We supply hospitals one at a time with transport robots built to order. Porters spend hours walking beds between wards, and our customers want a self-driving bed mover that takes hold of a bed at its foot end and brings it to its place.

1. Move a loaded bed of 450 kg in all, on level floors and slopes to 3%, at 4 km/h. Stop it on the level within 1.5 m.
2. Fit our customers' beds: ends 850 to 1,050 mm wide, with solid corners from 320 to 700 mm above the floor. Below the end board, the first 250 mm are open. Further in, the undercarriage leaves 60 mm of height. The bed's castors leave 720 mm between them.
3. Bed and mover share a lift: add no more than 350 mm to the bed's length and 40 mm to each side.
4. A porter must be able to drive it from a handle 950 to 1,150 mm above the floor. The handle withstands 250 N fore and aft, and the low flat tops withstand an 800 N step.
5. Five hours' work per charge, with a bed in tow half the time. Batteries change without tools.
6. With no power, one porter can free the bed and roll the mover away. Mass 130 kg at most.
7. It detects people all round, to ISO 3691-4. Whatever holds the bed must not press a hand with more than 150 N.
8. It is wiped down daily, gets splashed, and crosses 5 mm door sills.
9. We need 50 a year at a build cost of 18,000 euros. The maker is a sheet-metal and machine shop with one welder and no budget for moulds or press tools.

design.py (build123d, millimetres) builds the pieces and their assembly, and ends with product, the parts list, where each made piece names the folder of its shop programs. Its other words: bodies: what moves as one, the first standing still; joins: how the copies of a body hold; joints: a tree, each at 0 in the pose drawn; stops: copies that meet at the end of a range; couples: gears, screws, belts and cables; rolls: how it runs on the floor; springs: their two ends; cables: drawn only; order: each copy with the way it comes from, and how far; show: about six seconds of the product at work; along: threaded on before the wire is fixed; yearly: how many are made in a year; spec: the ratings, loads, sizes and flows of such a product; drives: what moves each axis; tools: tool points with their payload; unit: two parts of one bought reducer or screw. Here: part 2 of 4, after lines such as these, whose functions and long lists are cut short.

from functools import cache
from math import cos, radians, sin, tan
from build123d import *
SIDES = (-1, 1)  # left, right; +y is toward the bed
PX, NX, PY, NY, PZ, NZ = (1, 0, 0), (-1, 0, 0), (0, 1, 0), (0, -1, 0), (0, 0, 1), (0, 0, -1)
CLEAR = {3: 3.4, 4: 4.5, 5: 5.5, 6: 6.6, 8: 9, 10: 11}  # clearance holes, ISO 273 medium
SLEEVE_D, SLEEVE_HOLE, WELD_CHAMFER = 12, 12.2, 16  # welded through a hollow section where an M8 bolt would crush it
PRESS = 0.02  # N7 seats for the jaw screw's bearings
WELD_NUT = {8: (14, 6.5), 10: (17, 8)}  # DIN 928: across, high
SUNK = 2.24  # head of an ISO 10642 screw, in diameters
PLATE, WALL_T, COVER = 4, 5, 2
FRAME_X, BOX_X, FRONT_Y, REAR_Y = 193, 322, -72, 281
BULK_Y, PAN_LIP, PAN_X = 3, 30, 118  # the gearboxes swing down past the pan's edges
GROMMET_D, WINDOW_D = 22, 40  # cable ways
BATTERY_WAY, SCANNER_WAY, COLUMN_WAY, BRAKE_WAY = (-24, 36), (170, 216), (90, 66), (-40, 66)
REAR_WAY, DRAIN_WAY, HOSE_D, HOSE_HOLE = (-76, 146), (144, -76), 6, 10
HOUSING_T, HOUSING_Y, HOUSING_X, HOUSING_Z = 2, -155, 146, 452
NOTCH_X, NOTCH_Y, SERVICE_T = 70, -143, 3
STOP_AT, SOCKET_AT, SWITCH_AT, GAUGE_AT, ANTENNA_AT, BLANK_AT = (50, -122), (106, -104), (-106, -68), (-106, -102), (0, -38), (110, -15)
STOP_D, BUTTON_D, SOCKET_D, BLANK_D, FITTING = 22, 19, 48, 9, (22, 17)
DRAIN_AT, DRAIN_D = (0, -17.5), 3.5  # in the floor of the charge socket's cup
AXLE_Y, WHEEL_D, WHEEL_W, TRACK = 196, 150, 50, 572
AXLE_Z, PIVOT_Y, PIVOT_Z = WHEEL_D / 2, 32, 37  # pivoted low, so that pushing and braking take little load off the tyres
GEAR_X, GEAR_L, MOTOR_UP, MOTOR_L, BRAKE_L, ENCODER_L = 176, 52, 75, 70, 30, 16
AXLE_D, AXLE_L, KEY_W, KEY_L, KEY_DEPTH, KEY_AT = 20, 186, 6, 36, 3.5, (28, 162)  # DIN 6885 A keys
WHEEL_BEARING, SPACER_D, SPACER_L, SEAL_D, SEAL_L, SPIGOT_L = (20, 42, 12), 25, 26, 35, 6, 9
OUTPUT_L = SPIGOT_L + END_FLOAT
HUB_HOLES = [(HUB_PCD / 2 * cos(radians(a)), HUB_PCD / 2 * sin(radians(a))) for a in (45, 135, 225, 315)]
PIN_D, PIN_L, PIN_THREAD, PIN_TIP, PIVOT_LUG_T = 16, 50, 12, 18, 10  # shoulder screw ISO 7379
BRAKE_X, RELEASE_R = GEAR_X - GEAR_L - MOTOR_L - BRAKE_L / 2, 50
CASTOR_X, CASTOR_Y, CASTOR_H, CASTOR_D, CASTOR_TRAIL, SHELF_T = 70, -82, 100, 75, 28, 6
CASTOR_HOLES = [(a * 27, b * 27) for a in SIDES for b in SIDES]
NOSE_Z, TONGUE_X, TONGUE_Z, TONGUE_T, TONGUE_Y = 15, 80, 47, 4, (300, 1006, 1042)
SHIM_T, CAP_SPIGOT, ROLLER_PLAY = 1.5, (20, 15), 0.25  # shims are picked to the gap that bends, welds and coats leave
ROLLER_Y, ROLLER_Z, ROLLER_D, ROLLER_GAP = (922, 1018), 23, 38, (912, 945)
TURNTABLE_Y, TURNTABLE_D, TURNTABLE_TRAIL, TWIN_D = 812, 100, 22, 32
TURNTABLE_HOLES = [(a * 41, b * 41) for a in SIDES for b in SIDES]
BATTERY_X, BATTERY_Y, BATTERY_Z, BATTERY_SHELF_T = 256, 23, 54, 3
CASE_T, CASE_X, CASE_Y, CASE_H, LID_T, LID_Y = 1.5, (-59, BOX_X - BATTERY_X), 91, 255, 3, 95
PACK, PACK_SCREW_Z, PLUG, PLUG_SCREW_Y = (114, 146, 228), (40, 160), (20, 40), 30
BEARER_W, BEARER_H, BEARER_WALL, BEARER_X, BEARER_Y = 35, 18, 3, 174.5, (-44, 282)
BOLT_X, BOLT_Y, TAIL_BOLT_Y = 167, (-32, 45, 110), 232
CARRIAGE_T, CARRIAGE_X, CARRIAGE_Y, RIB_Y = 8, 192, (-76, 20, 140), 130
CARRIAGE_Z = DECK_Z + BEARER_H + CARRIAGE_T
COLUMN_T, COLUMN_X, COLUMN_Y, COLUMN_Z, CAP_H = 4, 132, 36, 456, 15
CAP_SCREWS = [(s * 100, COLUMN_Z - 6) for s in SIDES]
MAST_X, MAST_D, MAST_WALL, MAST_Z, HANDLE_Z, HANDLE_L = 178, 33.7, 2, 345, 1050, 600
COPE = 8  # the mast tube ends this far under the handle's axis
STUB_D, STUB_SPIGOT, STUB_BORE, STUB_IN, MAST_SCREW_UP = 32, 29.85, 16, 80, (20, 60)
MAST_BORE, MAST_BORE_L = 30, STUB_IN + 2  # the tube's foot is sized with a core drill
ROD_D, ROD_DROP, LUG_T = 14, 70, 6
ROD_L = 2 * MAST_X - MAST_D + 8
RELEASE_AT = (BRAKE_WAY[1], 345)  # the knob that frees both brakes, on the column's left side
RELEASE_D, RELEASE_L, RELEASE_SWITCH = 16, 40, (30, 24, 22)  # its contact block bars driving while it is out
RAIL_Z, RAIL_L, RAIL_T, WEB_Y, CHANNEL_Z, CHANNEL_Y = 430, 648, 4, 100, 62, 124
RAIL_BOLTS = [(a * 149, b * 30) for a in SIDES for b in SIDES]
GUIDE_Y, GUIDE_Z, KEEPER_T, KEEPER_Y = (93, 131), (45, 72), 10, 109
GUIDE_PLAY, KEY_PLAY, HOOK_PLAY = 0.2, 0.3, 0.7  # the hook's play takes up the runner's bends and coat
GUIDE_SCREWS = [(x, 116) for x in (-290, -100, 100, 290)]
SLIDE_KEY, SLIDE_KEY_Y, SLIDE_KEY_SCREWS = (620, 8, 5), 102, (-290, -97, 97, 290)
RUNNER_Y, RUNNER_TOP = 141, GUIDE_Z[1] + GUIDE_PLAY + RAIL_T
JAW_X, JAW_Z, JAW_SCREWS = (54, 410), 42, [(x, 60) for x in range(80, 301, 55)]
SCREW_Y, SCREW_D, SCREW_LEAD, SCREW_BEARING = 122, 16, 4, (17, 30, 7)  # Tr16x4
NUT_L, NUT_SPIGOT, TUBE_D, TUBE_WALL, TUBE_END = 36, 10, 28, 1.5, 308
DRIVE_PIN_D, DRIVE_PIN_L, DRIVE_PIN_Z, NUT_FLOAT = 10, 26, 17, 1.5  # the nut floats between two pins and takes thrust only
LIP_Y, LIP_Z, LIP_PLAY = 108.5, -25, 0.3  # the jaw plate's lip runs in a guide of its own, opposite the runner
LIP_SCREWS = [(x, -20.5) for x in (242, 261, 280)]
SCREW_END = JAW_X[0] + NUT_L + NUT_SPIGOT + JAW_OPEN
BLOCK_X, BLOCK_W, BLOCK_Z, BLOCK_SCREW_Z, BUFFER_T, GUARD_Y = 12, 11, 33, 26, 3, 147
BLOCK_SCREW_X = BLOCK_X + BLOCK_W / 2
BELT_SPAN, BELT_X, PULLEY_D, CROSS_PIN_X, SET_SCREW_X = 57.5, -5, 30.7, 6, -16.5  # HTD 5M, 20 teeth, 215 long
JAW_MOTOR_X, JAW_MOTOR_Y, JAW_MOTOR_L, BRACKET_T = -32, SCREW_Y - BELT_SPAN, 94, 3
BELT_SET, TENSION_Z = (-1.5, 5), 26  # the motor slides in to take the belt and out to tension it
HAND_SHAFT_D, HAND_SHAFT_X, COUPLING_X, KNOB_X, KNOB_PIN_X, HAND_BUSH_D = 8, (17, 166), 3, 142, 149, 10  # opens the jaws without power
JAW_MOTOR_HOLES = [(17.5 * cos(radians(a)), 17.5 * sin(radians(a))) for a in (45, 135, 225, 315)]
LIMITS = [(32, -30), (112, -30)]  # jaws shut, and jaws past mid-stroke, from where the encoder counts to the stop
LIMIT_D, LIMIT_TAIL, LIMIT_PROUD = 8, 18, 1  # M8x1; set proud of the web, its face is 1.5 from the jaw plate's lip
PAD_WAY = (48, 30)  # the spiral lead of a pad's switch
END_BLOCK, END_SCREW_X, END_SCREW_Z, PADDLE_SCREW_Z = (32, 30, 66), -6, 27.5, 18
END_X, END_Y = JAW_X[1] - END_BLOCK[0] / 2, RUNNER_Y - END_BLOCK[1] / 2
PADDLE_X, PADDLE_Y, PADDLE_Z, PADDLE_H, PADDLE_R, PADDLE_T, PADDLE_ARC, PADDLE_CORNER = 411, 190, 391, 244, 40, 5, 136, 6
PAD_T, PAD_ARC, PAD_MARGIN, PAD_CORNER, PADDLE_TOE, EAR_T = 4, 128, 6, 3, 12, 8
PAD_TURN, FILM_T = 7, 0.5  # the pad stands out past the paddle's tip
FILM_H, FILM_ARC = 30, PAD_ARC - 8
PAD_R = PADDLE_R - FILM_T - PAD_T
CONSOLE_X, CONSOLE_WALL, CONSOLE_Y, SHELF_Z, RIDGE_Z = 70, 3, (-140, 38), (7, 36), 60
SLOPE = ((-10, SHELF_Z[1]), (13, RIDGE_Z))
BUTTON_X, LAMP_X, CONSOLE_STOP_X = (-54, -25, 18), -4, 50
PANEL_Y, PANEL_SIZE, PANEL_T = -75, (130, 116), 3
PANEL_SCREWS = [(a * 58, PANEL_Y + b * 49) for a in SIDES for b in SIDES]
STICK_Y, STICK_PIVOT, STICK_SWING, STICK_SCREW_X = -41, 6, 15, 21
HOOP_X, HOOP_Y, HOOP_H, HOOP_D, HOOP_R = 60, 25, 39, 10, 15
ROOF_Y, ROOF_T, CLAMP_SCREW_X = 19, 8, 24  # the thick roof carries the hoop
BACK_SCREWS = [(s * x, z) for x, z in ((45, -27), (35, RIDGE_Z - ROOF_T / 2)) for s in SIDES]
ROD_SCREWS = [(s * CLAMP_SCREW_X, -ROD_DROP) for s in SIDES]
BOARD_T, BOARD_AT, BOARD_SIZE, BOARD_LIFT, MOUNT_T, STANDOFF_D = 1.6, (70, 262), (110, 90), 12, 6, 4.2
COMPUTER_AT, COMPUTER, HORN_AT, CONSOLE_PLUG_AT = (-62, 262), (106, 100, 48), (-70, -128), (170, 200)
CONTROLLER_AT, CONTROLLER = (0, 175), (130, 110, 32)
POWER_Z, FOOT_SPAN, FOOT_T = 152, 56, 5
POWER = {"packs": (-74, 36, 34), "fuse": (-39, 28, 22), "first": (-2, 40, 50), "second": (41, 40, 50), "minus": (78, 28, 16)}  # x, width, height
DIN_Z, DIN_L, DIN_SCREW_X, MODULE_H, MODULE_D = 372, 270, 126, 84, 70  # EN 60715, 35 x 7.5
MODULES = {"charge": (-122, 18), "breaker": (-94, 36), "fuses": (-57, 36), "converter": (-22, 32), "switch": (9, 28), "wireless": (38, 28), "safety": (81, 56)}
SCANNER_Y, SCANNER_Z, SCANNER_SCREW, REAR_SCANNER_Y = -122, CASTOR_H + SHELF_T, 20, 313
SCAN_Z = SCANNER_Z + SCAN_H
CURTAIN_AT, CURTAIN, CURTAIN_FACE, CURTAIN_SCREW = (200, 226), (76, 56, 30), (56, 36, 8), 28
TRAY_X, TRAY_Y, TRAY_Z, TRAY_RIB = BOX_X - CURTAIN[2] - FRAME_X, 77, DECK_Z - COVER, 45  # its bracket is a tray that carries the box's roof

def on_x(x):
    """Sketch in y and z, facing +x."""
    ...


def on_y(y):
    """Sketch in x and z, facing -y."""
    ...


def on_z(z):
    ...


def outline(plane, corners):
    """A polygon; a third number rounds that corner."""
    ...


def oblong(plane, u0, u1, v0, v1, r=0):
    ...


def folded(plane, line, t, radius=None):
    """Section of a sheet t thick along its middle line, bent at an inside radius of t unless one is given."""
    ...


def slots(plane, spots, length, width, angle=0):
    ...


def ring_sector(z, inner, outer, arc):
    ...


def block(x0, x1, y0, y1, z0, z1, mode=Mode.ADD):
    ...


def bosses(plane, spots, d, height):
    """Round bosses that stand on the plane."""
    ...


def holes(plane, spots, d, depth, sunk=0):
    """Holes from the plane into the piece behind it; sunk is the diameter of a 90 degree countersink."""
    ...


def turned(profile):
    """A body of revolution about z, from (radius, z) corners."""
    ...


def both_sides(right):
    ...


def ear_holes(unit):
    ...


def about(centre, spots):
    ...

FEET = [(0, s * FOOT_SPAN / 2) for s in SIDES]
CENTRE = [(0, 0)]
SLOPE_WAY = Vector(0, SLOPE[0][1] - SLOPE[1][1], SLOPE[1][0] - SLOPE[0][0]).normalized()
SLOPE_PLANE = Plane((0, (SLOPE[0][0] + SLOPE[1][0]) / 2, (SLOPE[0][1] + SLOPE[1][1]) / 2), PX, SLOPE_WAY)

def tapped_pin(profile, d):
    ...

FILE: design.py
# ---------------------------------------------------------------- carriage and mast

def make_bearer():
    w, h, t, length = BEARER_W / 2, BEARER_H / 2, BEARER_WALL, BEARER_Y[1] - BEARER_Y[0]
    with BuildPart() as bearer:
        extrude(oblong(on_y(BEARER_Y[0]), -w, w, -h, h, t + 1), -length)
        extrude(oblong(on_y(BEARER_Y[0]), t - w, w - t, t - h, h - t, 1), -length, mode=Mode.SUBTRACT)
        for side in SIDES:
            holes(Plane((0, 0, side * h), PX, (0, 0, side)), [(BOLT_X - BEARER_X, side * y) for y in (*BOLT_Y, TAIL_BOLT_Y)], SLEEVE_HOLE, h, sunk=WELD_CHAMFER)
        holes(on_z(h), [(MAST_X - BEARER_X, 0)], STUB_BORE, BEARER_H)
    return bearer.part


def make_bearer_sleeve():
    return ring(CLEAR[8], SLEEVE_D, BEARER_H)


def make_carriage_plate():
    (toe, front, heel), top, leg = CARRIAGE_Y, on_z(CARRIAGE_Z), HOUSING_X + 6
    with BuildPart() as plate:
        extrude(outline(top, both_sides([(leg, front, 8), (leg, toe, 8), (CARRIAGE_X, toe, 16), (CARRIAGE_X, heel, 8)])), -CARRIAGE_T)
        holes(top, [(s * BOLT_X, y) for s in SIDES for y in BOLT_Y], CLEAR[8], CARRIAGE_T)
        holes(top, [(s * MAST_X, 0) for s in SIDES], STUB_BORE, CARRIAGE_T)
        holes(top, [COLUMN_WAY], GROMMET_D, CARRIAGE_T)
        extrude(oblong(top, -110, 66, COLUMN_Y + 13, WEB_Y - 18, 10), -CARRIAGE_T, mode=Mode.SUBTRACT)  # inside the column
    return plate.part


def make_carriage_rib():
    with BuildPart() as rib:
        extrude(outline(on_y(0), both_sides([(CARRIAGE_X - 2, 0), (CARRIAGE_X - 2, 12, 8), (140, 12, 8), (140, 32, 10)])), -LUG_T)
    return rib.part


def make_mast_lug():
    with BuildPart() as lug:
        extrude(outline(on_x(-LUG_T / 2), [(-STUB_D / 2, 0), (-STUB_D / 2, 44), (CARRIAGE_Y[0] + 2, 44, 18), (CARRIAGE_Y[0] + 2, 0)]), LUG_T)
        holes(on_x(LUG_T / 2), [(-54, 20)], 7, LUG_T)
    return lug.part


STUB_H, STUB_DRAIN = MAST_Z - CARRIAGE_Z, 18
STUB_PROFILE = [(STUB_D / 2, 0), (STUB_D / 2, STUB_H), (STUB_SPIGOT / 2, STUB_H), (STUB_SPIGOT / 2, STUB_H + STUB_IN - 1.5), (STUB_SPIGOT / 2 - 1.5, STUB_H + STUB_IN)]


def make_mast_stub():
    with BuildPart() as stub:
        turned([(STUB_BORE / 2, 0), *STUB_PROFILE, (STUB_BORE / 2, STUB_H + STUB_IN)])
        holes(Plane((0, STUB_D / 2, STUB_H), PZ, PY), [(up, 0) for up in MAST_SCREW_UP], 6, STUB_D / 2)
        holes(on_x(STUB_D / 2), [(0, STUB_DRAIN)], 7, STUB_D)
    return stub.part


def make_column():
    t = COLUMN_T
    x, front, back, ear = COLUMN_X - t / 2, COLUMN_Y + t / 2, WEB_Y - t / 2, 162
    low, high = RAIL_Z - GUIDE_Z[0] + 3, RAIL_Z + GUIDE_Z[0] - 3
    with BuildPart() as column:
        extrude(folded(on_z(CARRIAGE_Z), both_sides([(ear, back), (x, back), (x, front)]), t), COLUMN_Z - CARRIAGE_Z)
        block(-ear, ear, WEB_Y - 2 * t - 2, WEB_Y, CARRIAGE_Z, low, Mode.SUBTRACT)
        for side in SIDES:
            extrude(outline(on_y(WEB_Y), [(side * (x + 9), COLUMN_Z), (side * ear, COLUMN_Z), (side * ear, high, 4), (side * (x + 9), high, 4)]), t)
        extrude(slots(on_y(WEB_Y), about((0, RAIL_Z), RAIL_BOLTS), 11, CLEAR[6], 90), t, mode=Mode.SUBTRACT)
        holes(on_x(COLUMN_X), [(JAW_MOTOR_Y, RAIL_Z)], HAND_BUSH_D, t)
        holes(on_x(t - COLUMN_X), [RELEASE_AT], BUTTON_D + 0.3, t)
        holes(on_y(COLUMN_Y), CAP_SCREWS, CLEAR[4], t)
    return column.part


def make_column_back():
    with BuildPart() as back:
        extrude(oblong(on_y(0), COLUMN_T - COLUMN_X, COLUMN_X - COLUMN_T, 0, 44), COLUMN_T)
    return back.part


def make_column_cap():
    back, wall = GUIDE_Y[0] - 1, 3
    with BuildPart() as cap:
        extrude(outline(on_x(0), [(COLUMN_Y, 0), (back, 0), (back, CAP_H), (COLUMN_Y, CAP_H, 12)]), COLUMN_X, both=True)
        extrude(outline(on_z(0), both_sides([(COLUMN_X, back), (COLUMN_X, COLUMN_Y, 2 * COLUMN_T)])), CAP_H, mode=Mode.INTERSECT)
        extrude(outline(on_x(0), [(COLUMN_Y, 5), (COLUMN_Y + 13, CAP_H), (COLUMN_Y, CAP_H)]), NOTCH_X, both=True, mode=Mode.SUBTRACT)
        block(wall + COLUMN_T - COLUMN_X, COLUMN_X - wall - COLUMN_T, COLUMN_Y + 14, back - wall, 0, CAP_H - wall, Mode.SUBTRACT)
        block(JAW_MOTOR_X - 3, PAD_WAY[0] + 14, back - wall, back, 0, CAP_H - 2 * wall, Mode.SUBTRACT)  # clears the motor bracket and the right pad's lead
        for x, z in CAP_SCREWS:
            block(x - 8, x + 8, COLUMN_Y + COLUMN_T, COLUMN_Y + 13, -10, 0)
            holes(on_y(COLUMN_Y + COLUMN_T), [(x, z - COLUMN_Z)], 2.8, 9)
    return cap.part


MAST_L = HANDLE_Z - MAST_Z - COPE


def mast_tube(side):
    with BuildPart() as tube:
        add(ring(MAST_D - 2 * MAST_WALL, MAST_D, MAST_L))
        holes(Plane((0, 0, 0), PX, NZ), CENTRE, MAST_BORE, MAST_BORE_L)
        holes(on_x(MAST_D), [(0, MAST_L + COPE)], MAST_D, 2 * MAST_D)
        holes(Plane((0, MAST_D / 2, 0), PZ, PY), [(up, 0) for up in MAST_SCREW_UP], CLEAR[6], MAST_D / 2)
        holes(Plane((-side * MAST_D / 2, 0, MAST_L + COPE - ROD_DROP), PZ, (-side, 0, 0)), CENTRE, ROD_D + 0.25, MAST_D / 2)
    return tube.part


def make_left_mast_tube():
    return mast_tube(-1)


def make_right_mast_tube():
    return mast_tube(1)


HANDLE_WAY, CONSOLE_WAY = 22, 14  # the console's sleeved lead, its 10 mm plug first, enters on top and leaves down the right mast tube


def make_handle():
    with BuildPart() as handle:
        bosses(on_x(-HANDLE_L / 2), CENTRE, MAST_D, HANDLE_L)
        holes(on_x(HANDLE_L / 2), CENTRE, MAST_D - 2 * MAST_WALL, HANDLE_L)
        holes(on_z(0), [(MAST_X, 0)], HANDLE_WAY, MAST_D)
        holes(on_z(MAST_D), CENTRE, CONSOLE_WAY, MAST_D)
    return handle.part


def make_cross_rod():
    with BuildPart() as rod:
        bosses(on_x(-ROD_L / 2), CENTRE, ROD_D, ROD_L)
        holes(on_y(-ROD_D / 2), [(x, 0) for x, _ in ROD_SCREWS], 5, ROD_D)
    return rod.part


# ---------------------------------------------------------------- rail and jaws; the left jaw is the right one turned half round about y

def make_rail_channel():
    t, face = RAIL_T, on_y(WEB_Y)
    y, z = WEB_Y + t / 2, CHANNEL_Z - t / 2
    with BuildPart() as channel:
        extrude(folded(on_x(0), [(CHANNEL_Y, z), (y, z), (y, -z), (CHANNEL_Y, -z)], t), RAIL_L / 2, both=True)
        for side in SIDES:
            extrude(oblong(face, side * 165, side * 285, -14.5, 14.5, 2), -t, mode=Mode.SUBTRACT)
            holes(face, [(side * x, side * z) for x, z in LIP_SCREWS], CLEAR[4], t)
            holes(face, [(side * PAD_WAY[0], side * PAD_WAY[1])], GROMMET_D, t)
            holes(on_z(side * z + t / 2), GUIDE_SCREWS, CLEAR[4], t)
        extrude(oblong(face, BELT_X - 6.5, BELT_X + 8, -20, 20, 2), -t, mode=Mode.SUBTRACT)  # belt
        holes(face, RAIL_BOLTS, 6, t)  # clinch studs
        holes(face, LIMITS, LIMIT_D, t)  # M8x1
        holes(face, [(a * 173, z) for a in SIDES for _, z in RAIL_BOLTS[:2]], CLEAR[6], t)
        holes(face, [(a * BLOCK_SCREW_X, b * BLOCK_SCREW_Z) for a in SIDES for b in SIDES], CLEAR[5], t)
    return channel.part


GROOVE_W, GROOVE_DEPTH, GUIDE_BORE = SLIDE_KEY[1] + 2 * KEY_PLAY, SLIDE_KEY[2] + 0.3, 6


def make_guide():
    (front, back), (low, top) = GUIDE_Y, GUIDE_Z
    with BuildPart() as guide:
        extrude(outline(on_x(0), [(front, low), (WEB_Y, low), (WEB_Y, CHANNEL_Z), (back, CHANNEL_Z), (back, top), (front, top)]), RAIL_L / 2, both=True)
        block(-RAIL_L / 2, RAIL_L / 2, SLIDE_KEY_Y - GROOVE_W / 2, SLIDE_KEY_Y + GROOVE_W / 2, top - GROOVE_DEPTH, top, Mode.SUBTRACT)
        holes(on_z(top), GUIDE_SCREWS, CLEAR[4], top - CHANNEL_Z)
        holes(on_z(top), GUIDE_SCREWS, 8, GUIDE_BORE)
    return guide.part


KEEPER_Z, KEEPER_BACK = CHANNEL_Z - RAIL_T, RUNNER_Y - RAIL_T - HOOK_PLAY
KEEPER_SECTION = [(KEEPER_Y, KEEPER_Z - KEEPER_T), (KEEPER_BACK - 3, KEEPER_Z - KEEPER_T), (KEEPER_BACK, KEEPER_Z - KEEPER_T + 3), (KEEPER_BACK, KEEPER_Z), (KEEPER_Y, KEEPER_Z)]


def make_keeper():
    with BuildPart() as keeper:
        extrude(outline(on_x(0), KEEPER_SECTION), RAIL_L / 2, both=True)
        holes(on_z(KEEPER_Z), GUIDE_SCREWS, 4, KEEPER_T)
    return keeper.part


def make_runner():
    t = RAIL_T
    y, top, lip = RUNNER_Y - t / 2, RUNNER_TOP - t / 2, KEEPER_Z - KEEPER_T - HOOK_PLAY - t / 2
    with BuildPart() as runner:
        extrude(folded(on_x(0), [(GUIDE_Y[0], top), (y, top), (y, lip), (RUNNER_Y - 21, lip)], t), RAIL_L / 2, both=True)
        holes(on_z(RUNNER_TOP), [(x, SLIDE_KEY_Y) for x in SLIDE_KEY_SCREWS], CLEAR[4], t, sunk=9)
        holes(on_y(RUNNER_Y - t), JAW_SCREWS, 4, t)
    return runner.part


def make_slide_key():
    length, w, h = SLIDE_KEY
    with BuildPart() as key:
        block(-length / 2, length / 2, -w / 2, w / 2, -h, 0)
        holes(on_z(0), [(x, 0) for x in SLIDE_KEY_SCREWS], 4, h)
    return key.part


LIP_GUIDE = ((LIP_SCREWS[0][0] - 6, LIP_SCREWS[-1][0] + 6), (WEB_Y + RAIL_T, WEB_Y + RAIL_T + 11), (LIP_Z - 7, LIP_Z + 9))
LIP_SLOT_W, LIP_SLOT_Z = RAIL_T + 2 * LIP_PLAY, LIP_Z + 1


def make_lip_guide():
    xs, ys, zs = LIP_GUIDE
    with BuildPart() as guide:
        block(*xs, *ys, *zs)
        block(*xs, LIP_Y - LIP_SLOT_W / 2, LIP_Y + LIP_SLOT_W / 2, zs[0], LIP_SLOT_Z, Mode.SUBTRACT)
        holes(on_y(ys[0]), LIP_SCREWS, 4, ys[1] - ys[0])
    return guide.part


DRIVE_PIN_PROFILE = [(DRIVE_PIN_D / 2, 0), (DRIVE_PIN_D / 2, DRIVE_PIN_L - 1), (DRIVE_PIN_D / 2 - 1, DRIVE_PIN_L)]


def make_drive_pin():
    return tapped_pin(DRIVE_PIN_PROFILE, 5)


NUT_SCREWS = [(JAW_X[0] + NUT_L / 2, s * DRIVE_PIN_Z) for s in SIDES]
END_SCREWS = [(END_X + END_SCREW_X, s * END_SCREW_Z) for s in SIDES]
LEAD_SLOT = (382, 61)


def make_jaw_plate():
    t, back = RAIL_T, Plane((0, RUNNER_Y + RAIL_T, 0), PZ, PY)
    y, z = RUNNER_Y + t / 2, t / 2 - JAW_Z
    with BuildPart() as plate:
        extrude(folded(on_x(JAW_X[0]), [(y, RUNNER_TOP - 2), (y, z), (LIP_Y, z), (LIP_Y, LIP_Z)], t), JAW_X[1] - JAW_X[0])
        holes(on_y(RUNNER_Y), JAW_SCREWS, CLEAR[5], t)  # wide, to set the lip level in its guide
        holes(on_y(RUNNER_Y), END_SCREWS, CLEAR[6], t)
        holes(back, [(v, u) for u, v in NUT_SCREWS], CLEAR[5], t, sunk=5 * SUNK)
        extrude(slots(on_y(RUNNER_Y), [LEAD_SLOT], 32, 8), -t, mode=Mode.SUBTRACT)
        extrude(slots(on_z(-JAW_Z), [(356, 127)], 44, 5), t, mode=Mode.SUBTRACT)
    return plate.part


END_RECESS, END_CROSS, END_DOWEL, END_DOWEL_AT = (18, 8), 10, (3, 6), (9, 10)


def make_end_block():
    w, d, h = END_BLOCK
    with BuildPart() as end:
        Box(w, d, h)
        holes(on_x(w / 2), [(0, s * PADDLE_SCREW_Z) for s in SIDES], 6, w)
        holes(on_y(-d / 2), [(END_SCREW_X, s * END_SCREW_Z) for s in SIDES], 6, d)
        holes(on_x(END_RECESS[1] - w / 2), CENTRE, *END_RECESS)
        holes(on_x(END_DOWEL[1] - w / 2), [END_DOWEL_AT], *END_DOWEL)
        holes(on_y(-d / 2), CENTRE, END_CROSS, d)
    return end.part


def make_paddle_ear():
    low = PADDLE_Z - RAIL_Z
    with BuildPart() as ear:
        extrude(outline(on_x(-EAR_T / 2), [(98, low, 10), (152, low), (152, 80), (98, 80, 10)]), EAR_T)
        holes(on_x(EAR_T / 2), [(END_Y, s * PADDLE_SCREW_Z) for s in SIDES], CLEAR[6], EAR_T)
    return ear.part


def make_paddle():
    with BuildPart() as paddle:
        extrude(ring_sector(0, PADDLE_R, PADDLE_R + PADDLE_T, PADDLE_ARC), PADDLE_H)
        fillet([e for e in paddle.edges().filter_by(GeomType.LINE) if e.length < PADDLE_T + 1], PADDLE_CORNER)
    return paddle.part


def make_paddle_pad():
    with BuildPart() as pad:
        extrude(ring_sector(PAD_MARGIN, PAD_R, PAD_R + PAD_T, PAD_ARC), PADDLE_H - 2 * PAD_MARGIN)
        fillet([e for e in pad.edges().filter_by(GeomType.LINE) if e.length < PAD_T + 1], PAD_CORNER)
    return pad.part


BLOCK_Y, BLOCK_RELIEF, LEAD_IN = (WEB_Y + RAIL_T - SCREW_Y, GUARD_Y - SCREW_Y), 26, 0.5


def make_bearing_block():  # about the screw
    with BuildPart() as pedestal:
        block(0, BLOCK_W, *BLOCK_Y, -BLOCK_Z, BLOCK_Z)
        holes(Plane((0, 0, 0), PY, NX), CENTRE, SCREW_BEARING[1] - PRESS, SCREW_BEARING[2], sunk=SCREW_BEARING[1] + 2 * LEAD_IN)  # for a 6903
        holes(on_x(BLOCK_W), CENTRE, BLOCK_RELIEF, BLOCK_W)
        holes(on_y(BLOCK_Y[0]), [(BLOCK_W / 2, s * BLOCK_SCREW_Z) for s in SIDES], 5, BLOCK_Y[1] - BLOCK_Y[0])
    return pedestal.part


def make_jaw_buffer():
    return ring(22, 34, BUFFER_T)


TUBE_L = TUBE_END - JAW_X[0] - NUT_L


def make_screw_tube():
    return ring(TUBE_D - 2 * TUBE_WALL, TUBE_D, TUBE_L)


def make_motor_bracket():  # a fork: its two screws stand clear of the pulley
    t, (out, back), fork = BRACKET_T, BELT_SET, 19.5
    x, y, face = JAW_MOTOR_X + 1.5 * t, WEB_Y - t / 2, on_x(JAW_MOTOR_X + t)
    with BuildPart() as bracket:
        extrude(folded(on_z(0), [(x, JAW_MOTOR_Y - 9), (x, y), (-9, y)], t), BLOCK_Z, both=True)
        extrude(oblong(on_y(WEB_Y), -14, 0, -fork, fork, 2), t, mode=Mode.SUBTRACT)
        extrude(oblong(face, JAW_MOTOR_Y - 20, JAW_MOTOR_Y + 17 + back, -fork, fork, 3), t, mode=Mode.SUBTRACT)
        holes(on_y(WEB_Y - t), [(-BLOCK_SCREW_X, s * BLOCK_SCREW_Z) for s in SIDES], CLEAR[5], t)
        extrude(slots(face, [(JAW_MOTOR_Y + (out + back) / 2, s * TENSION_Z) for s in SIDES], CLEAR[4] + back - out, CLEAR[4]), t, mode=Mode.SUBTRACT)
    return bracket.part


def make_motor_plate():  # about the motor's face
    t = BRACKET_T
    with BuildPart() as plate:
        extrude(outline(on_x(0), both_sides([(6, -BLOCK_Z, 5), (21, -15, 5), (21, 15, 5), (6, BLOCK_Z, 5)])), t)
        holes(on_x(t), CENTRE, 22.3, t)
        holes(on_x(t), JAW_MOTOR_HOLES, CLEAR[4], t)
        holes(on_x(t), [(0, s * TENSION_Z) for s in SIDES], 4, t)
    return plate.part


def make_hand_shaft():
    start, end = HAND_SHAFT_X
    with BuildPart() as shaft:
        bosses(on_x(start), CENTRE, HAND_SHAFT_D, end - start)
        holes(on_z(HAND_SHAFT_D), [(KNOB_PIN_X, 0)], 3, 2 * HAND_SHAFT_D)
    return shaft.part


def make_rail_guard():
    with BuildPart() as guard:
        extrude(oblong(on_y(GUARD_Y), -190, 190, -JAW_Z + 2, JAW_Z - 2, 8), -BRACKET_T)
        holes(on_y(GUARD_Y), [(a * BLOCK_SCREW_X, b * BLOCK_SCREW_Z) for a in SIDES for b in SIDES], CLEAR[5], BRACKET_T)
    return guard.part


# ---------------------------------------------------------------- console

SADDLE_R = MAST_D / 2 + 0.25

SADDLE_OUT = SADDLE_R + CONSOLE_WALL + 0.5


def make_console_shell():
    (front, back), (under, top), w, r, out = CONSOLE_Y, SHELF_Z, CONSOLE_WALL, SADDLE_R, SADDLE_OUT
    inner, foot = CONSOLE_X - w, -ROD_DROP - 18
    lift = w / SLOPE_WAY.Z  # the wall under the slope, measured upright
    run = (SLOPE[1][0] - SLOPE[0][0]) / (SLOPE[1][1] - SLOPE[0][1])
    room = [(front + w, under + w), (0, under + w), (0, 0), (out, 0), (out, -35 + w), (back, -35 + w), (back, RIDGE_Z - w),
            (SLOPE[1][0] + (lift - w) * run, RIDGE_Z - w), (SLOPE[0][0] + (lift - w) * run, top - w), (front + w, top - w)]
    with BuildPart() as shell:
        extrude(outline(on_x(0), [(front, under, 2), (-out, under, 2), (-out, -35), (back, -35), (back, RIDGE_Z), (*SLOPE[1], 2), (*SLOPE[0], 2), (front, top, 2)]), CONSOLE_X, both=True)
        extrude(outline(on_x(0), room), inner, both=True, mode=Mode.SUBTRACT)
        bosses(on_x(-inner), CENTRE, 2 * out, 2 * inner)
        holes(on_x(CONSOLE_X), CENTRE, 2 * r, 2 * CONSOLE_X)
        block(-CONSOLE_X, CONSOLE_X, -r, r, -40, 0, Mode.SUBTRACT)
        extrude(outline(on_y(-r), both_sides([(CONSOLE_X, -35), (CONSOLE_X, foot, 16)])), out - r)
        extrude(oblong(on_z(top), -50, 50, PANEL_Y - 52, PANEL_Y + 52, 4), -w, mode=Mode.SUBTRACT)
        bosses(on_z(under), PANEL_SCREWS, 10, top - under)
        holes(on_z(top), PANEL_SCREWS, 4, 8)
        holes(SLOPE_PLANE, [(x, 0) for x in BUTTON_X], BUTTON_D + 0.3, w)
        holes(SLOPE_PLANE, [(CONSOLE_STOP_X, 0)], STOP_D + 0.3, w)  # IEC 60947-5-1, 22.3
        holes(SLOPE_PLANE, [(LAMP_X, 7)], 6, w)
        block(-inner, inner, ROOF_Y, back, RIDGE_Z - ROOF_T, RIDGE_Z)
        holes(on_z(RIDGE_Z), [(s * HOOP_X, HOOP_Y) for s in SIDES], CLEAR[5], ROOF_T)
        holes(on_z(w - 35), [(s * HOOP_X, HOOP_Y + 2) for s in SIDES], 11, w)  # for the driver
        holes(on_z(out + 1), CENTRE, CONSOLE_WAY - 3, out)  # keeps the cable off the steel edge below
        bosses(on_y(back), BACK_SCREWS[:2], 12, back - out)
        holes(Plane((0, back, 0), PZ, PY), [(z, x) for x, z in BACK_SCREWS], 2.8, 14)
    return shell.part


def make_console_back():
    """Shuts the shell and is bolted to the cross rod, so that the console cannot turn on the handle."""
    back, w, foot = CONSOLE_Y[1], CONSOLE_WALL, -ROD_DROP - 12
    with BuildPart() as cover:
        extrude(outline(on_y(back), both_sides([(CONSOLE_X, RIDGE_Z, 2), (CONSOLE_X, -35), (CONSOLE_X - 4, -35), (CONSOLE_X - 1, foot, 10)])), -w)
        extrude(oblong(on_y(back + w), 8 - CONSOLE_X, CONSOLE_X - 8, foot + 6, 36, 6), -5)
        bosses(on_y(back), ROD_SCREWS, 13, back)
        for x, _ in ROD_SCREWS:
            extrude(outline(on_x(x - 3), [(back, -36), (back, foot), (-10, foot, 3), (-10, -ROD_DROP + 14, 3)]), 6)
        extrude(slots(on_x(0), [(-10.2, -ROD_DROP)], 20 + ROD_D + 0.4, ROD_D + 0.4), CONSOLE_X, both=True, mode=Mode.SUBTRACT)
        holes(on_y(0), ROD_SCREWS, CLEAR[5], back + w)
        holes(on_y(back), BACK_SCREWS, CLEAR[4], w)
        holes(on_y(back + w), ROD_SCREWS + BACK_SCREWS, 10, 5)
    return cover.part


def make_console_panel():
    w, d = PANEL_SIZE
    with BuildPart() as panel:
        extrude(oblong(on_z(0), -w / 2, w / 2, PANEL_Y - d / 2, PANEL_Y + d / 2, 4), PANEL_T)
        holes(on_z(PANEL_T), PANEL_SCREWS, CLEAR[3], PANEL_T, sunk=6.8)
        holes(on_z(PANEL_T), [(0, STICK_Y)], 32.4, PANEL_T)
        holes(on_z(PANEL_T), [(s * STICK_SCREW_X, STICK_Y) for s in SIDES], CLEAR[3], PANEL_T)
    return panel.part


HOOP_TAP = 12


def bow(span, height, d, radius):
    """A round bar bent to a U, standing on z = 0."""
    with BuildPart() as bar:
        with BuildLine():
            FilletPolyline((-span / 2, 0, 0), (-span / 2, 0, height), (span / 2, 0, height), (span / 2, 0, 0), radius=radius)
        with BuildSketch():
            with Locations((-span / 2, 0)):
                Circle(d / 2)
        sweep()
        holes(on_z(HOOP_TAP), [(s * span / 2, 0) for s in SIDES], 5, HOOP_TAP)
    return bar.part


def make_hoop():
    return bow(2 * HOOP_X, HOOP_H, HOOP_D, HOOP_R)


# ---------------------------------------------------------------- standard parts

@cache
def ring(bore, outside, length):
    with BuildPart() as tube:
        bosses(on_z(0), CENTRE, outside, length)
        if bore:
            holes(on_z(length), CENTRE, bore, length)
    return tube.part


def hexagon(z, across):
    with BuildSketch(on_z(z)) as shape:
        RegularPolygon(across / 2, 6, major_radius=False)
    return shape.sketch


@cache
def make_screw(name):
    """By its standard's name, such as ISO4762 M6x20."""
    kind, size = name.split()
    d, length = map(float, size.lstrip("M").split("x"))
    r, button = d / 2, {3: 5.7, 4: 7.6, 5: 9.5, 6: 10.5, 8: 14}.get(d, 0) / 2
    head = {"ISO4762": [(r, 0), (0.75 * d + 0.5, 0), (0.75 * d + 0.5, d)],
            "ISO7380": [(r, 0), (button, 0), (0.91 * button, 0.22 * d), (0.38 * d, 0.55 * d)],
            "ISO7045": [(r, 0), (0.93 * d, 0), (0.93 * d, 0.36 * d), (0.53 * d, 0.8 * d)],
            "TAPPING": [(r, 0), (0.95 * d, 0), (0.95 * d, 0.45 * d), (0.6 * d, 0.8 * d)],
            "ISO10642": [(r, r - SUNK * r), (SUNK * r, 0)],
            "ISO4017": [(r, 0)],
            "ISO4026": [(r, 0)]}[kind]
    with BuildPart() as screw:
        turned([(0, -length), (r - 0.5, -length), (r, 0.5 - length), *head, (0, head[-1][1])])
        if kind == "ISO4017":
            extrude(hexagon(0, 1.6 * d), 0.64 * d)
        else:
            extrude(hexagon(head[-1][1], 0.6 * d), -0.4 * d, mode=Mode.SUBTRACT)
    return screw.part


@cache
def make_nut(d, across, height):
    with BuildPart() as nut:
        extrude(hexagon(0, across), height)
        holes(on_z(height), CENTRE, d, height)
    return nut.part


@cache
def make_weld_nut(d):
    across, height = WELD_NUT[d]
    with BuildPart() as nut:
        extrude(oblong(on_z(0), -across / 2, across / 2, -across / 2, across / 2, 1.5), height)
        holes(on_z(height), CENTRE, d, height)
    return nut.part


def make_pivot_pin():
    r, m, tip = PIN_D / 2 - 0.02, PIN_THREAD / 2, -PIN_L - PIN_TIP
    with BuildPart() as pin:
        turned([(0, tip), (m - 1, tip), (m, tip + 1), (m, -PIN_L), (r - 0.5, -PIN_L), (r, 0.5 - PIN_L), (r, 0), (12, 0), (12, 11), (0, 11)])
        extrude(hexagon(11, 8), -5.5, mode=Mode.SUBTRACT)
    return pin.part


END_WASHER_T = 6


def make_axle_washer():
    with BuildPart() as washer:
        bosses(on_z(0), CENTRE, 28, END_WASHER_T)
        holes(on_z(END_WASHER_T), CENTRE, 8.4, END_WASHER_T, sunk=8 * SUNK)
    return washer.part


def make_tongue_shim():
    with BuildPart() as shim:
        extrude(oblong(on_z(0), -11, 11, -11, 11, 2), SHIM_T)
        extrude(slots(on_z(0), [(-10, 0)], 20 + CLEAR[8], CLEAR[8]), SHIM_T, mode=Mode.SUBTRACT)
    return shim.part


def make_insert():
    with BuildPart() as insert:
        turned([(1.5, -5), (2, -5), (2, 0), (1.5, 0)])
    return insert.part


def make_key():
    with BuildPart() as key:
        extrude(slots(on_x(0), CENTRE, KEY_L, KEY_W, 90), KEY_W)
    return key.part


@cache
def flanged(bore, outside, length, flange, thick):
    """A bush, grommet or plug: the flange stands on z = 0, the body goes down."""
    with BuildPart() as bush:
        turned([(bore / 2, -length), (outside / 2, -length), (outside / 2, 0), (flange / 2, 0), (flange / 2, thick), (bore / 2, thick)])
    return bush.part


RIB = 0.4


def make_bearer_plug():
    w, h = BEARER_W / 2, BEARER_H / 2
    inset = BEARER_WALL - RIB / 2
    with BuildPart() as plug:
        extrude(oblong(on_z(0), -w, w, -h, h, BEARER_WALL + 1), 1.5)
        extrude(oblong(on_z(0), inset - w, w - inset, inset - h, h - inset, 1.5), -5)
    return plug.part


# ---------------------------------------------------------------- bought units

def keyway(z0, z1):
    block(0, AXLE_D / 2 + 2.8, -KEY_W / 2, KEY_W / 2, z0, z1, Mode.SUBTRACT)


def make_drive_gearbox():
    """z = 0 is the mounting face, x is up."""
    with BuildPart() as case:
        extrude(oblong(on_z(0), -40, MOTOR_UP + 43, -42, 42, 30), -GEAR_L)
        fillet(case.faces().sort_by(Axis.Z)[0].edges(), 3)
        bosses(on_z(0), CENTRE, WHEEL_BEARING[1] - 0.06, SPIGOT_L)
        holes(on_z(SPIGOT_L), CENTRE, 30.2, SPIGOT_L + GEAR_L)
        holes(on_z(SPIGOT_L), CENTRE, 36, 4)
        holes(on_z(0), HUB_HOLES, 6, 14)
    return case.part


def make_drive_output():
    r, nose = AXLE_D / 2, SPACER_D / 2  # the nose bears on the wheel bearing's inner ring
    with BuildPart() as shaft:
        turned([(r, -GEAR_L - 1), (15, -GEAR_L - 1), (15, SPIGOT_L - 2), (nose, SPIGOT_L - 2), (nose, OUTPUT_L), (r + 0.5, OUTPUT_L), (r, OUTPUT_L - 0.5)])
        keyway(-GEAR_L - 1, OUTPUT_L)
    return shaft.part


def make_drive_motor():
    with BuildPart() as motor:
        bosses(on_z(-MOTOR_L), CENTRE, 80, MOTOR_L)
        for z in range(-MOTOR_L, 0, 11):
            bosses(on_z(z), CENTRE, 84, 4)
        bosses(on_x(36), [(0, -MOTOR_L / 2)], 14, 18)
    return motor.part


def make_drive_brake():
    with BuildPart() as brake:
        bosses(on_z(-BRAKE_L), CENTRE, 76, BRAKE_L)
        block(30, RELEASE_R + 7, -20, 20, -BRAKE_L / 2 - 7, -BRAKE_L / 2 + 7)  # release lever under its cover, with a socket for its cable
        bosses(on_x(-46), [(0, -BRAKE_L / 2)], 10, 10)
    return brake.part


def make_release_knob():
    r = BUTTON_D / 2
    with BuildPart() as knob:
        turned([(0, -RELEASE_L), (RELEASE_D / 2, -RELEASE_L), (RELEASE_D / 2, -12), (r, -12), (r, 0), (12, 0), (12, 2), (4, 2), (4, 16), (15, 16, 2), (15, 26, 4), (0, 26)])
    return knob.part


def make_grommet(length):
    return flanged(GROMMET_D - 4, GROMMET_D + RIB, length, GROMMET_D + 4, 1.5)


def make_release_switch():
    """Clips round the knob's barrel, whose stem opens its contacts before it lifts the brakes; x is up."""
    drop, w, length = RELEASE_SWITCH
    with BuildPart() as switch:
        extrude(oblong(on_z(2 - RELEASE_L), -drop, w / 2, -w / 2, w / 2, 3), length)
        holes(on_z(0), CENTRE, RELEASE_D, RELEASE_L)
    return switch.part


def make_drive_encoder():
    with BuildPart() as encoder:
        bosses(on_z(-ENCODER_L), CENTRE, 56, ENCODER_L)
        bosses(on_x(26), [(0, -ENCODER_L / 2)], 12, 14)
    return encoder.part


def make_wheel_centre():
    r, rim, w = AXLE_D / 2, WHEEL_D / 2 - 15, WHEEL_W / 2
    with BuildPart() as centre:
        turned([(r, -w), (22, -w), (22, -5, 4), (rim - 6, -5, 4), (rim - 6, -w), (rim, -w), (rim, w), (rim - 6, w), (rim - 6, 5, 4), (22, 5, 4), (22, w), (r, w)])
        keyway(-w, w)
    return centre.part


def make_tyre():
    r, w = WHEEL_D / 2, WHEEL_W / 2
    grooves = [p for z in (-8, 8) for p in ((r, z - 1.5), (r - 3, z - 1.5), (r - 3, z + 1.5), (r, z + 1.5))]  # for wet floors
    with BuildPart() as tyre:
        turned([(r - 15, -w), (r, -w, 6), *grooves, (r, w, 6), (r - 15, w)])
    return tyre.part


def make_castor_plate():
    with BuildPart() as plate:
        extrude(oblong(on_z(CASTOR_H), -36, 36, -36, 36, 8), -3)
        bosses(on_z(CASTOR_H - 10), CENTRE, 50, 7)
        holes(on_z(CASTOR_H - 2), CENTRE, 12.1, 8)
        holes(on_z(CASTOR_H), CASTOR_HOLES, CLEAR[8], 3)
    return plate.part


def make_castor_fork():
    top, axle = CASTOR_H - 10.1, (CASTOR_TRAIL, CASTOR_D / 2)
    with BuildPart() as fork:
        bosses(on_z(top - 5), CENTRE, 50, 5)
        bosses(on_z(top), CENTRE, 12, 8)
        for x in (-17, 14):
            extrude(outline(on_x(x), [(-17, top - 5), (axle[0] - 9, axle[1] - 10, 6), (axle[0] + 14, axle[1] - 10, 6), (17, top - 5)]), 3)
        bosses(on_x(-19), [axle], 8, 38)
    return fork.part


def make_castor_wheel():
    with BuildPart() as wheel:
        turned([(4.05, -13.8), (10, -13.8), (10, -12.5), (CASTOR_D / 2, -12.5, 5), (CASTOR_D / 2, 12.5, 5), (10, 12.5), (10, 13.8), (4.05, 13.8)])
    return wheel.part


TURNTABLE_Z, TURNTABLE_T = TONGUE_Z - TONGUE_T, 4


def make_turntable_plate():
    with BuildPart() as plate:
        bosses(on_z(TURNTABLE_Z - TURNTABLE_T), CENTRE, 132, TURNTABLE_T)
        bosses(on_z(TURNTABLE_Z), CENTRE, TURNTABLE_D, TONGUE_T)
        holes(on_z(TONGUE_Z), CENTRE, 70, 1)
        bosses(on_z(TONGUE_Z - 1), CENTRE, 67, 1)  # the bearing's dust cap
        holes(on_z(TURNTABLE_Z + 1), CENTRE, 20.1, TURNTABLE_T + 1)
        holes(on_z(TURNTABLE_Z), TURNTABLE_HOLES, CLEAR[4], TURNTABLE_T)
    return plate.part


def make_turntable_fork():
    top, axle = TURNTABLE_Z - TURNTABLE_T - 0.1, (TURNTABLE_TRAIL, TWIN_D / 2)
    with BuildPart() as fork:
        bosses(on_z(top - 5), CENTRE, 96, 5)
        bosses(on_z(top), CENTRE, 20, TURNTABLE_T + 1)
        extrude(outline(on_x(0), [(-20, top - 5), (axle[0] - 6, 6, 5), (axle[0] + 10, 6, 5), (axle[0] + 14, top - 5)]), 5, both=True)
        holes(on_x(5), [axle], 8.1, 10)
    return fork.part


def make_twin_wheel():
    r = TWIN_D / 2
    with BuildPart() as wheel:
        turned([(0, -22), (r, -22, 3), (r, -5.2, 3), (4, -5.2), (4, 5.2), (r, 5.2, 3), (r, 22, 3), (0, 22)])
    return wheel.part


CHEEK_X = TONGUE_X - TONGUE_T
ROLLER_HALF = CHEEK_X - ROLLER_PLAY


def make_roller_axle():
    h = ROLLER_HALF
    with BuildPart() as axle:
        turned([(2.5, -h), (5, -h), (5, h), (2.5, h), (2.5, h - 14), (0, h - 14), (0, 14 - h), (2.5, 14 - h)])
    return axle.part


def make_roller():
    h = CHEEK_X - 2
    with BuildPart() as roller:
        turned([(5.05, -h), (ROLLER_D / 2, -h, 3), (ROLLER_D / 2, h, 3), (5.05, h)])
    return roller.part


def make_battery_pack():
    x = CASE_X[0] + CASE_T
    with BuildPart() as pack:
        extrude(oblong(on_z(CASE_T), x, x + PACK[0], -PACK[1] / 2, PACK[1] / 2, 5), PACK[2])
        fillet(pack.faces().filter_by(Axis.Z).edges(), 3)
        block(-PLUG[0] / 2 - 0.2, PLUG[0] / 2 + 0.2, -PLUG[1] / 2 - 0.2, PLUG[1] / 2 + 0.2, 0, 10, Mode.SUBTRACT)
        holes(on_x(x + 10), [(0, z) for z in PACK_SCREW_Z], 5, 10)
    return pack.part


def make_battery_plug():
    w, d = PLUG[0] / 2, PLUG[1] / 2
    with BuildPart() as plug:
        extrude(oblong(on_z(-24), -w, w, -d, d, 2), 34)
        extrude(oblong(on_z(-3), -w - 2, w + 2, -PLUG_SCREW_Y - 6, PLUG_SCREW_Y + 6, 3), -3)
        holes(on_z(-3), [(0, s * PLUG_SCREW_Y) for s in SIDES], CLEAR[3], 3)
    return plug.part


def make_lead_screw():
    with BuildPart() as screw:
        bosses(on_x(-SCREW_END), CENTRE, SCREW_D, 2 * SCREW_END)
        bosses(on_x(-BLOCK_X - BLOCK_W), CENTRE, SCREW_BEARING[0], 2 * (BLOCK_X + BLOCK_W))
        holes(on_z(SCREW_D), [(CROSS_PIN_X, 0)], 4, 2 * SCREW_D)
        holes(on_x(SCREW_END), CENTRE, 6, 16)
        holes(on_x(16 - SCREW_END), CENTRE, 6, 16)
    return screw.part


def make_lead_nut():
    groove, floor = DRIVE_PIN_D / 2 + 0.05, DRIVE_PIN_Z - DRIVE_PIN_D / 2 - NUT_FLOAT
    with BuildPart() as nut:
        block(0, NUT_L, -15, 15, -20, 20)
        bosses(on_x(NUT_L), CENTRE, TUBE_D - 2 * TUBE_WALL - 0.1, NUT_SPIGOT)
        holes(on_x(NUT_L + NUT_SPIGOT), CENTRE, SCREW_D + 0.2, NUT_L + NUT_SPIGOT)
        for side in SIDES:
            block(NUT_L / 2 - groove, NUT_L / 2 + groove, -15, 15, side * floor, side * 20, Mode.SUBTRACT)
    return nut.part


def pulley_rim():
    bosses(on_x(BELT_X - 5), CENTRE, PULLEY_D, 10)
    for x in (BELT_X - 6, BELT_X + 5):
        bosses(on_x(x), CENTRE, 35, 1)


def make_screw_pulley():
    with BuildPart() as pulley:
        pulley_rim()
        bosses(on_x(BELT_X), CENTRE, 24, BLOCK_X - 1 - BELT_X)
        bosses(on_x(-BLOCK_X), CENTRE, 21, 2 * BLOCK_X)
        holes(on_x(BLOCK_X), CENTRE, SCREW_BEARING[0], 2 * BLOCK_X)
        holes(on_z(12), [(CROSS_PIN_X, 0)], 4, 24)
    return pulley.part


def make_motor_pulley():
    with BuildPart() as pulley:
        pulley_rim()
        bosses(on_x(-22), CENTRE, 20, 12)
        holes(on_x(BELT_X + 6), CENTRE, 8, 30)
        holes(on_z(10), [(SET_SCREW_X, 0)], 4, 10)
    return pulley.part


def make_belt():
    with BuildPart() as belt:
        extrude(slots(on_x(0), CENTRE, BELT_SPAN + PULLEY_D + 3.4, PULLEY_D + 3.4), 4.5, both=True)
        extrude(slots(on_x(0), CENTRE, BELT_SPAN + PULLEY_D, PULLEY_D), 4.5, both=True, mode=Mode.SUBTRACT)
    return belt.part


def make_jaw_motor():
    with BuildPart() as motor:
        bosses(on_x(-JAW_MOTOR_L), CENTRE, 40, JAW_MOTOR_L)
        bosses(on_x(-34), CENTRE, 42, 34)
        bosses(on_x(0), CENTRE, 22, 2)
        bosses(on_z(-28), [(12 - JAW_MOTOR_L, 0)], 12, 10)
        holes(on_x(2), CENTRE, 8.1, 14)
        holes(on_x(0), JAW_MOTOR_HOLES, 4, 8)
    return motor.part


def make_jaw_motor_shaft():
    with BuildPart() as shaft:
        bosses(on_x(-11.9), CENTRE, 8, 57)
        block(6, 46, -4, 4, 3, 4, Mode.SUBTRACT)
    return shaft.part


def make_hand_knob():
    with BuildPart() as knob:
        turned([(0, 25), (4, 25), (4, 0), (8, 0), (8, 14), (20, 14, 2), (20, 30, 4), (0, 30)])
        holes(on_x(8), [(0, KNOB_PIN_X - KNOB_X)], 3, 16)
    return knob.part


def pad_film(height):
    with BuildPart() as film:
        extrude(ring_sector(0, PADDLE_R - FILM_T, PADDLE_R, FILM_ARC), height)
    return film.part


def make_limit_switch():
    with BuildPart() as switch:
        bosses(on_z(-RAIL_T - LIMIT_PROUD), CENTRE, LIMIT_D, LIMIT_PROUD + RAIL_T + LIMIT_TAIL)
        extrude(hexagon(0, 13), 4)
    return switch.part


def make_contact_strip():
    with BuildPart() as strip:
        extrude(outline(on_x(0), [(0, -12), (8, -12, 6), (8, 12, 6), (0, 12)]), 180, both=True)
    return strip.part


def make_stick_base():
    with BuildPart() as base:
        turned([(0, -22), (16, -22), (16, 0), (25, 0), (25, 2.5), (18, 2.5), (18, 6), (16.5, 11), (0, 11)])
        with Locations((0, 0, STICK_PIVOT)):
            Sphere(15.1, mode=Mode.SUBTRACT)
        holes(on_z(2.5), [(s * STICK_SCREW_X, 0) for s in SIDES], CLEAR[3], 2.5)
    return base.part


def make_stick_stem():
    folds = [p for z in range(11, 26, 4) for p in ((11.5, z), (14, z + 2))]
    with BuildPart() as stem:
        Sphere(15)
        turned([(0, 8), (11.5, 8), *folds, (11.5, 26), (0, 26)])
    return stem.part


def make_stick_grip():
    with BuildPart() as grip:
        turned([(0, 26), (14.5, 26), (18.5, 77, 4), (14, 81), (13, 83, 1), (0, 83)])
    return grip.part


def make_push_button():
    with BuildPart() as button:
        turned([(0, -20), (7, -20), (7, -12), (BUTTON_D / 2, -12), (BUTTON_D / 2, 0), (12, 0), (11.5, 1.5), (8.5, 1.5), (8.5, 1), (0, 1)])
    return button.part


def make_status_lamp():
    with BuildPart() as lamp:
        turned([(0, -12), (2.6, -12), (2.6, -7), (3.4, -CONSOLE_WALL), (2.9, -CONSOLE_WALL), (2.9, 0), (4, 0), (3.5, 1.5), (0, 1.5)])
    return lamp.part


def make_stop_body():
    with BuildPart() as body:
        turned([(0, -24), (9, -24), (9, -12), (STOP_D / 2, -12), (STOP_D / 2, 0), (14, 0), (14, 3), (11, 5), (0, 5)])
    return body.part


def make_stop_head():
    with BuildPart() as head:
        turned([(0, 5), (12.5, 5), (16, 25, 2), (0, 26)])
    return head.part


def make_charge_socket():
    r = SOCKET_D / 2
    with BuildPart() as socket:
        turned([(0, -34), (14, -34), (14, -22), (r, -22), (r, 0), (r + 2.5, 0), (r + 2.5, 0.8), (r - 3, 0.8), (r - 3, -19), (0, -19)])
        bosses(on_z(-19), [(-7, 0), (7, 0), (0, 10)], 4, 10)  # plus, minus, and the plunger of the switch that the plug presses
        bosses(on_z(-34), [DRAIN_AT], HOSE_D - 1, 12)
        holes(on_z(-19), [DRAIN_AT], DRAIN_D, 15)
    return socket.part


def make_top_fitting():
    """Main switch or battery gauge: snaps into the housing's top."""
    w, d = FITTING[0] / 2, FITTING[1] / 2
    with BuildPart() as fitting:
        block(-w, w, -d, d, -20, 0)
        block(-w - 1.5, w + 1.5, -d - 1.5, d + 1.5, 0, 0.8)
        extrude(outline(on_y(0), both_sides([(w + 0.5, -COVER), (w, -COVER - 5)])), 4, both=True)
        block(2 - w, w - 2, 2 - d, d - 2, -1, 1, Mode.SUBTRACT)
    return fitting.part


def make_antenna():
    with BuildPart() as antenna:
        extrude(oblong(on_z(0), 1 - NOTCH_X, NOTCH_X - 1, -5, 5, 2), 3)
    return antenna.part


def make_scanner():
    with BuildPart() as scanner:
        extrude(oblong(on_z(0), -30, 30, -30, 30, 6), 42)
        turned([(0, 42), (26, 42), (23, 76, 3), (0, 76)])
        bosses(on_y(-30), [(0, 16)], 14, 10)  # M12 plug
        holes(on_z(10), [(s * SCANNER_SCREW, 0) for s in SIDES], 5, 10)
    return scanner.part


def make_curtain_sensor():
    (w, h, d), (a, b, r) = CURTAIN, CURTAIN_FACE
    with BuildPart() as sensor:
        extrude(oblong(on_z(0), -h / 2, h / 2, -w / 2, w / 2, 6), d - 2 * COVER)
        extrude(oblong(on_z(0), -b / 2, b / 2, -a / 2, a / 2, r), d)
        bosses(on_z(-12), CENTRE, 14, 12)  # M12 plug
        holes(on_z(10), [(0, s * CURTAIN_SCREW) for s in SIDES], 4, 10)
    return sensor.part


def finned_unit(size, plugs):
    w, h, d = size
    with BuildPart() as unit:
        block(-w / 2 - 12, w / 2 + 12, -h / 2, h / 2, 0, FOOT_T)
        block(-w / 2, w / 2, -h / 2, h / 2, FOOT_T, d)
        for z in range(8, d - 4, 6):
            for side in SIDES:
                block(side * (w / 2 - 6), side * w / 2, -h / 2, h / 2, z, z + 3, Mode.SUBTRACT)
        holes(on_z(FOOT_T), ear_holes(size), CLEAR[4], FOOT_T)
        bosses(on_z(d), plugs, 14, 8)
    return unit.part


CONTROLLER_PLUGS = {"motor": (48, 36), "encoder": (16, 36), "brake": (48, -6), "supply": (24, -38), "signal": (16, 2)}
LOGIC_PLUG = (0, -18)
COMPUTER_PLUGS = {"supply": (-24, 30), "network": (20, 30), "bus": (30, -20)}


def make_drive_controller():
    return finned_unit(CONTROLLER, both_sides(list(CONTROLLER_PLUGS.values())) + [LOGIC_PLUG])


def make_computer():
    return finned_unit(COMPUTER, list(COMPUTER_PLUGS.values()))


CONTACTOR_STUDS = {"in": (-10, 0), "out": (10, 0), "coil": (0, 14)}
STUDS = {"packs": {"left": (-9, -10), "right": (9, -10), "out": (9, 10), "zero": (-9, 10)}, "fuse": {"in": (0, -12), "out": (0, 12)},
         "first": CONTACTOR_STUDS, "second": CONTACTOR_STUDS, "minus": {"packs": (0, -13), "drives": (0, 0), "control": (0, 13)}}


def footed_unit(width, height, studs):
    """Pack switch, contactor, fuse holder, busbar or horn, on two screws."""
    with BuildPart() as unit:
        extrude(oblong(on_z(0), -10, 10, -FOOT_SPAN / 2 - 7, FOOT_SPAN / 2 + 7, 4), FOOT_T)
        extrude(oblong(on_z(0), -width / 2, width / 2, -21, 21, width / 3), height)
        holes(on_z(FOOT_T), FEET, CLEAR[4], FOOT_T)
        bosses(on_z(height), studs, 8, 8)
    return unit.part


def power_unit(name):
    return footed_unit(*POWER[name][1:], list(STUDS[name].values()))


RESISTOR_H, RESISTOR_TAGS = 16, [(s * 15, 0) for s in SIDES]


def make_precharge_resistor():
    with BuildPart() as resistor:
        extrude(oblong(on_z(0), -FOOT_SPAN / 2 - 7, FOOT_SPAN / 2 + 7, -9, 9, 3), FOOT_T)
        extrude(oblong(on_x(0), -8, 8, 0, RESISTOR_H, 3), 21, both=True)
        holes(on_z(FOOT_T), [(v, u) for u, v in FEET], CLEAR[4], FOOT_T)
        bosses(on_z(RESISTOR_H), RESISTOR_TAGS, 4, 6)
    return resistor.part


def make_din_rail():
    with BuildPart() as rail:
        extrude(outline(on_x(0), both_sides([(13.5, 0), (13.5, 6.5), (17.5, 6.5), (17.5, 7.5), (12.5, 7.5), (12.5, 1)])), DIN_L / 2, both=True)
        holes(on_z(1), [(s * DIN_SCREW_X, 0) for s in SIDES], CLEAR[4], 1)
    return rail.part


def din_module(name):
    w, h = MODULES[name][1] / 2, MODULE_H / 2
    with BuildPart() as module:
        extrude(outline(on_x(0), both_sides([(17.5, 7.5), (17.5, 6.5), (15.5, 6.5), (15.5, 3), (h, 3), (h, MODULE_D - 14), (h - 16, MODULE_D - 14), (h - 16, MODULE_D)])), w, both=True)
    return module.part


CLIP_H = 8


def make_cable_clip():
    with BuildPart() as clip:
        extrude(oblong(on_z(0), -9, 9, -9, 9, 2), 4)
        bosses(on_y(2), [(0, CLIP_H)], 9, 4)
        holes(on_y(-2), [(0, CLIP_H)], 5.4, 4)
    return clip.part


CONSOLE_PLUG_L = 64


def make_console_plug():
    with BuildPart() as plug:
        extrude(oblong(on_z(0), -9, 9, -12, 12, 2), CLIP_H - 3)
        bosses(on_y(CONSOLE_PLUG_L / 2), [(0, CLIP_H)], 10, CONSOLE_PLUG_L)
    return plug.part


def make_console_terminal():
    with BuildPart() as terminal:
        block(-30, 30, -6, 6, 0, 14)
    return terminal.part


# ---------------------------------------------------------------- places

def seat(at, way, across=None):
    """Puts a piece's origin at a point, with its z along way."""
    return Plane(origin=at, x_dir=across, z_dir=way).location


def lateral(side, x, y, z, out=1):
    """On one side of the robot, z pointing outward (or inward) and x up."""
    return seat((side * x, y, z), (side * out, 0, 0), PZ)


def on_axle(side, x, up=0, out=1):
    return lateral(side, x, AXLE_Y, AXLE_Z + up, out)


def on_mount(x, z, lift=0):
    return seat((x, BULK_Y - MOUNT_T - lift, z), NY, PX)


def behind_mount(x, z, lift=0):
    return seat((x, BULK_Y + lift, z), PY, NX)


HALF_TURN = {-1: Rot(0, 0, 180), 1: Rot(0, 0, 0)}
RAIL, CONSOLE = Pos(0, 0, RAIL_Z), Pos(0, 0, HANDLE_Z)
JAWS = [RAIL * Rot(0, 180, 0), RAIL]
SHELVES = [Pos(s * BATTERY_X, BATTERY_Y, BATTERY_Z) for s in SIDES]
BATTERIES = [shelf * HALF_TURN[s] for s, shelf in zip(SIDES, SHELVES)]
CASTORS = [Pos(s * CASTOR_X, CASTOR_Y, 0) for s in SIDES]
PADDLES = [Pos(s * PADDLE_X, PADDLE_Y, PADDLE_Z) * HALF_TURN[s] * Rot(0, 0, -s * PADDLE_TOE) for s in SIDES]
PADS = [paddle * Rot(0, 0, s * PAD_TURN) for s, paddle in zip(SIDES, PADDLES)]
SCANNERS = [Pos(0, y, SCANNER_Z) * Rot(0, 0, turn) for y, turn in ((SCANNER_Y, 90), (REAR_SCANNER_Y, -90))]
CURTAINS = [lateral(s, FRAME_X + TRAY_X, *CURTAIN_AT) for s in SIDES]
TRAYS = [Pos(s * FRAME_X, CURTAIN_AT[0], TRAY_Z) * HALF_TURN[s] for s in SIDES]
LINERS = [Pos(0, 0, SCAN_Z) * Rot(0, turn, 0) for turn in (0, 180)]
HORN, CONSOLE_PLUG = Pos(*HORN_AT, CASTOR_H + SHELF_T) * Rot(0, 0, 90), seat((CONSOLE_PLUG_AT[0], BULK_Y, CONSOLE_PLUG_AT[1]), NY, PX)
RELEASE = lateral(-1, COLUMN_X, *RELEASE_AT)
STICK = CONSOLE * Pos(0, STICK_Y, SHELF_Z[1] + PANEL_T)
BUTTONS = [CONSOLE * SLOPE_PLANE.location * Pos(x, 0) for x in BUTTON_X]
STOPS = [Pos(*STOP_AT, HOUSING_Z), CONSOLE * SLOPE_PLANE.location * Pos(CONSOLE_STOP_X, 0)]
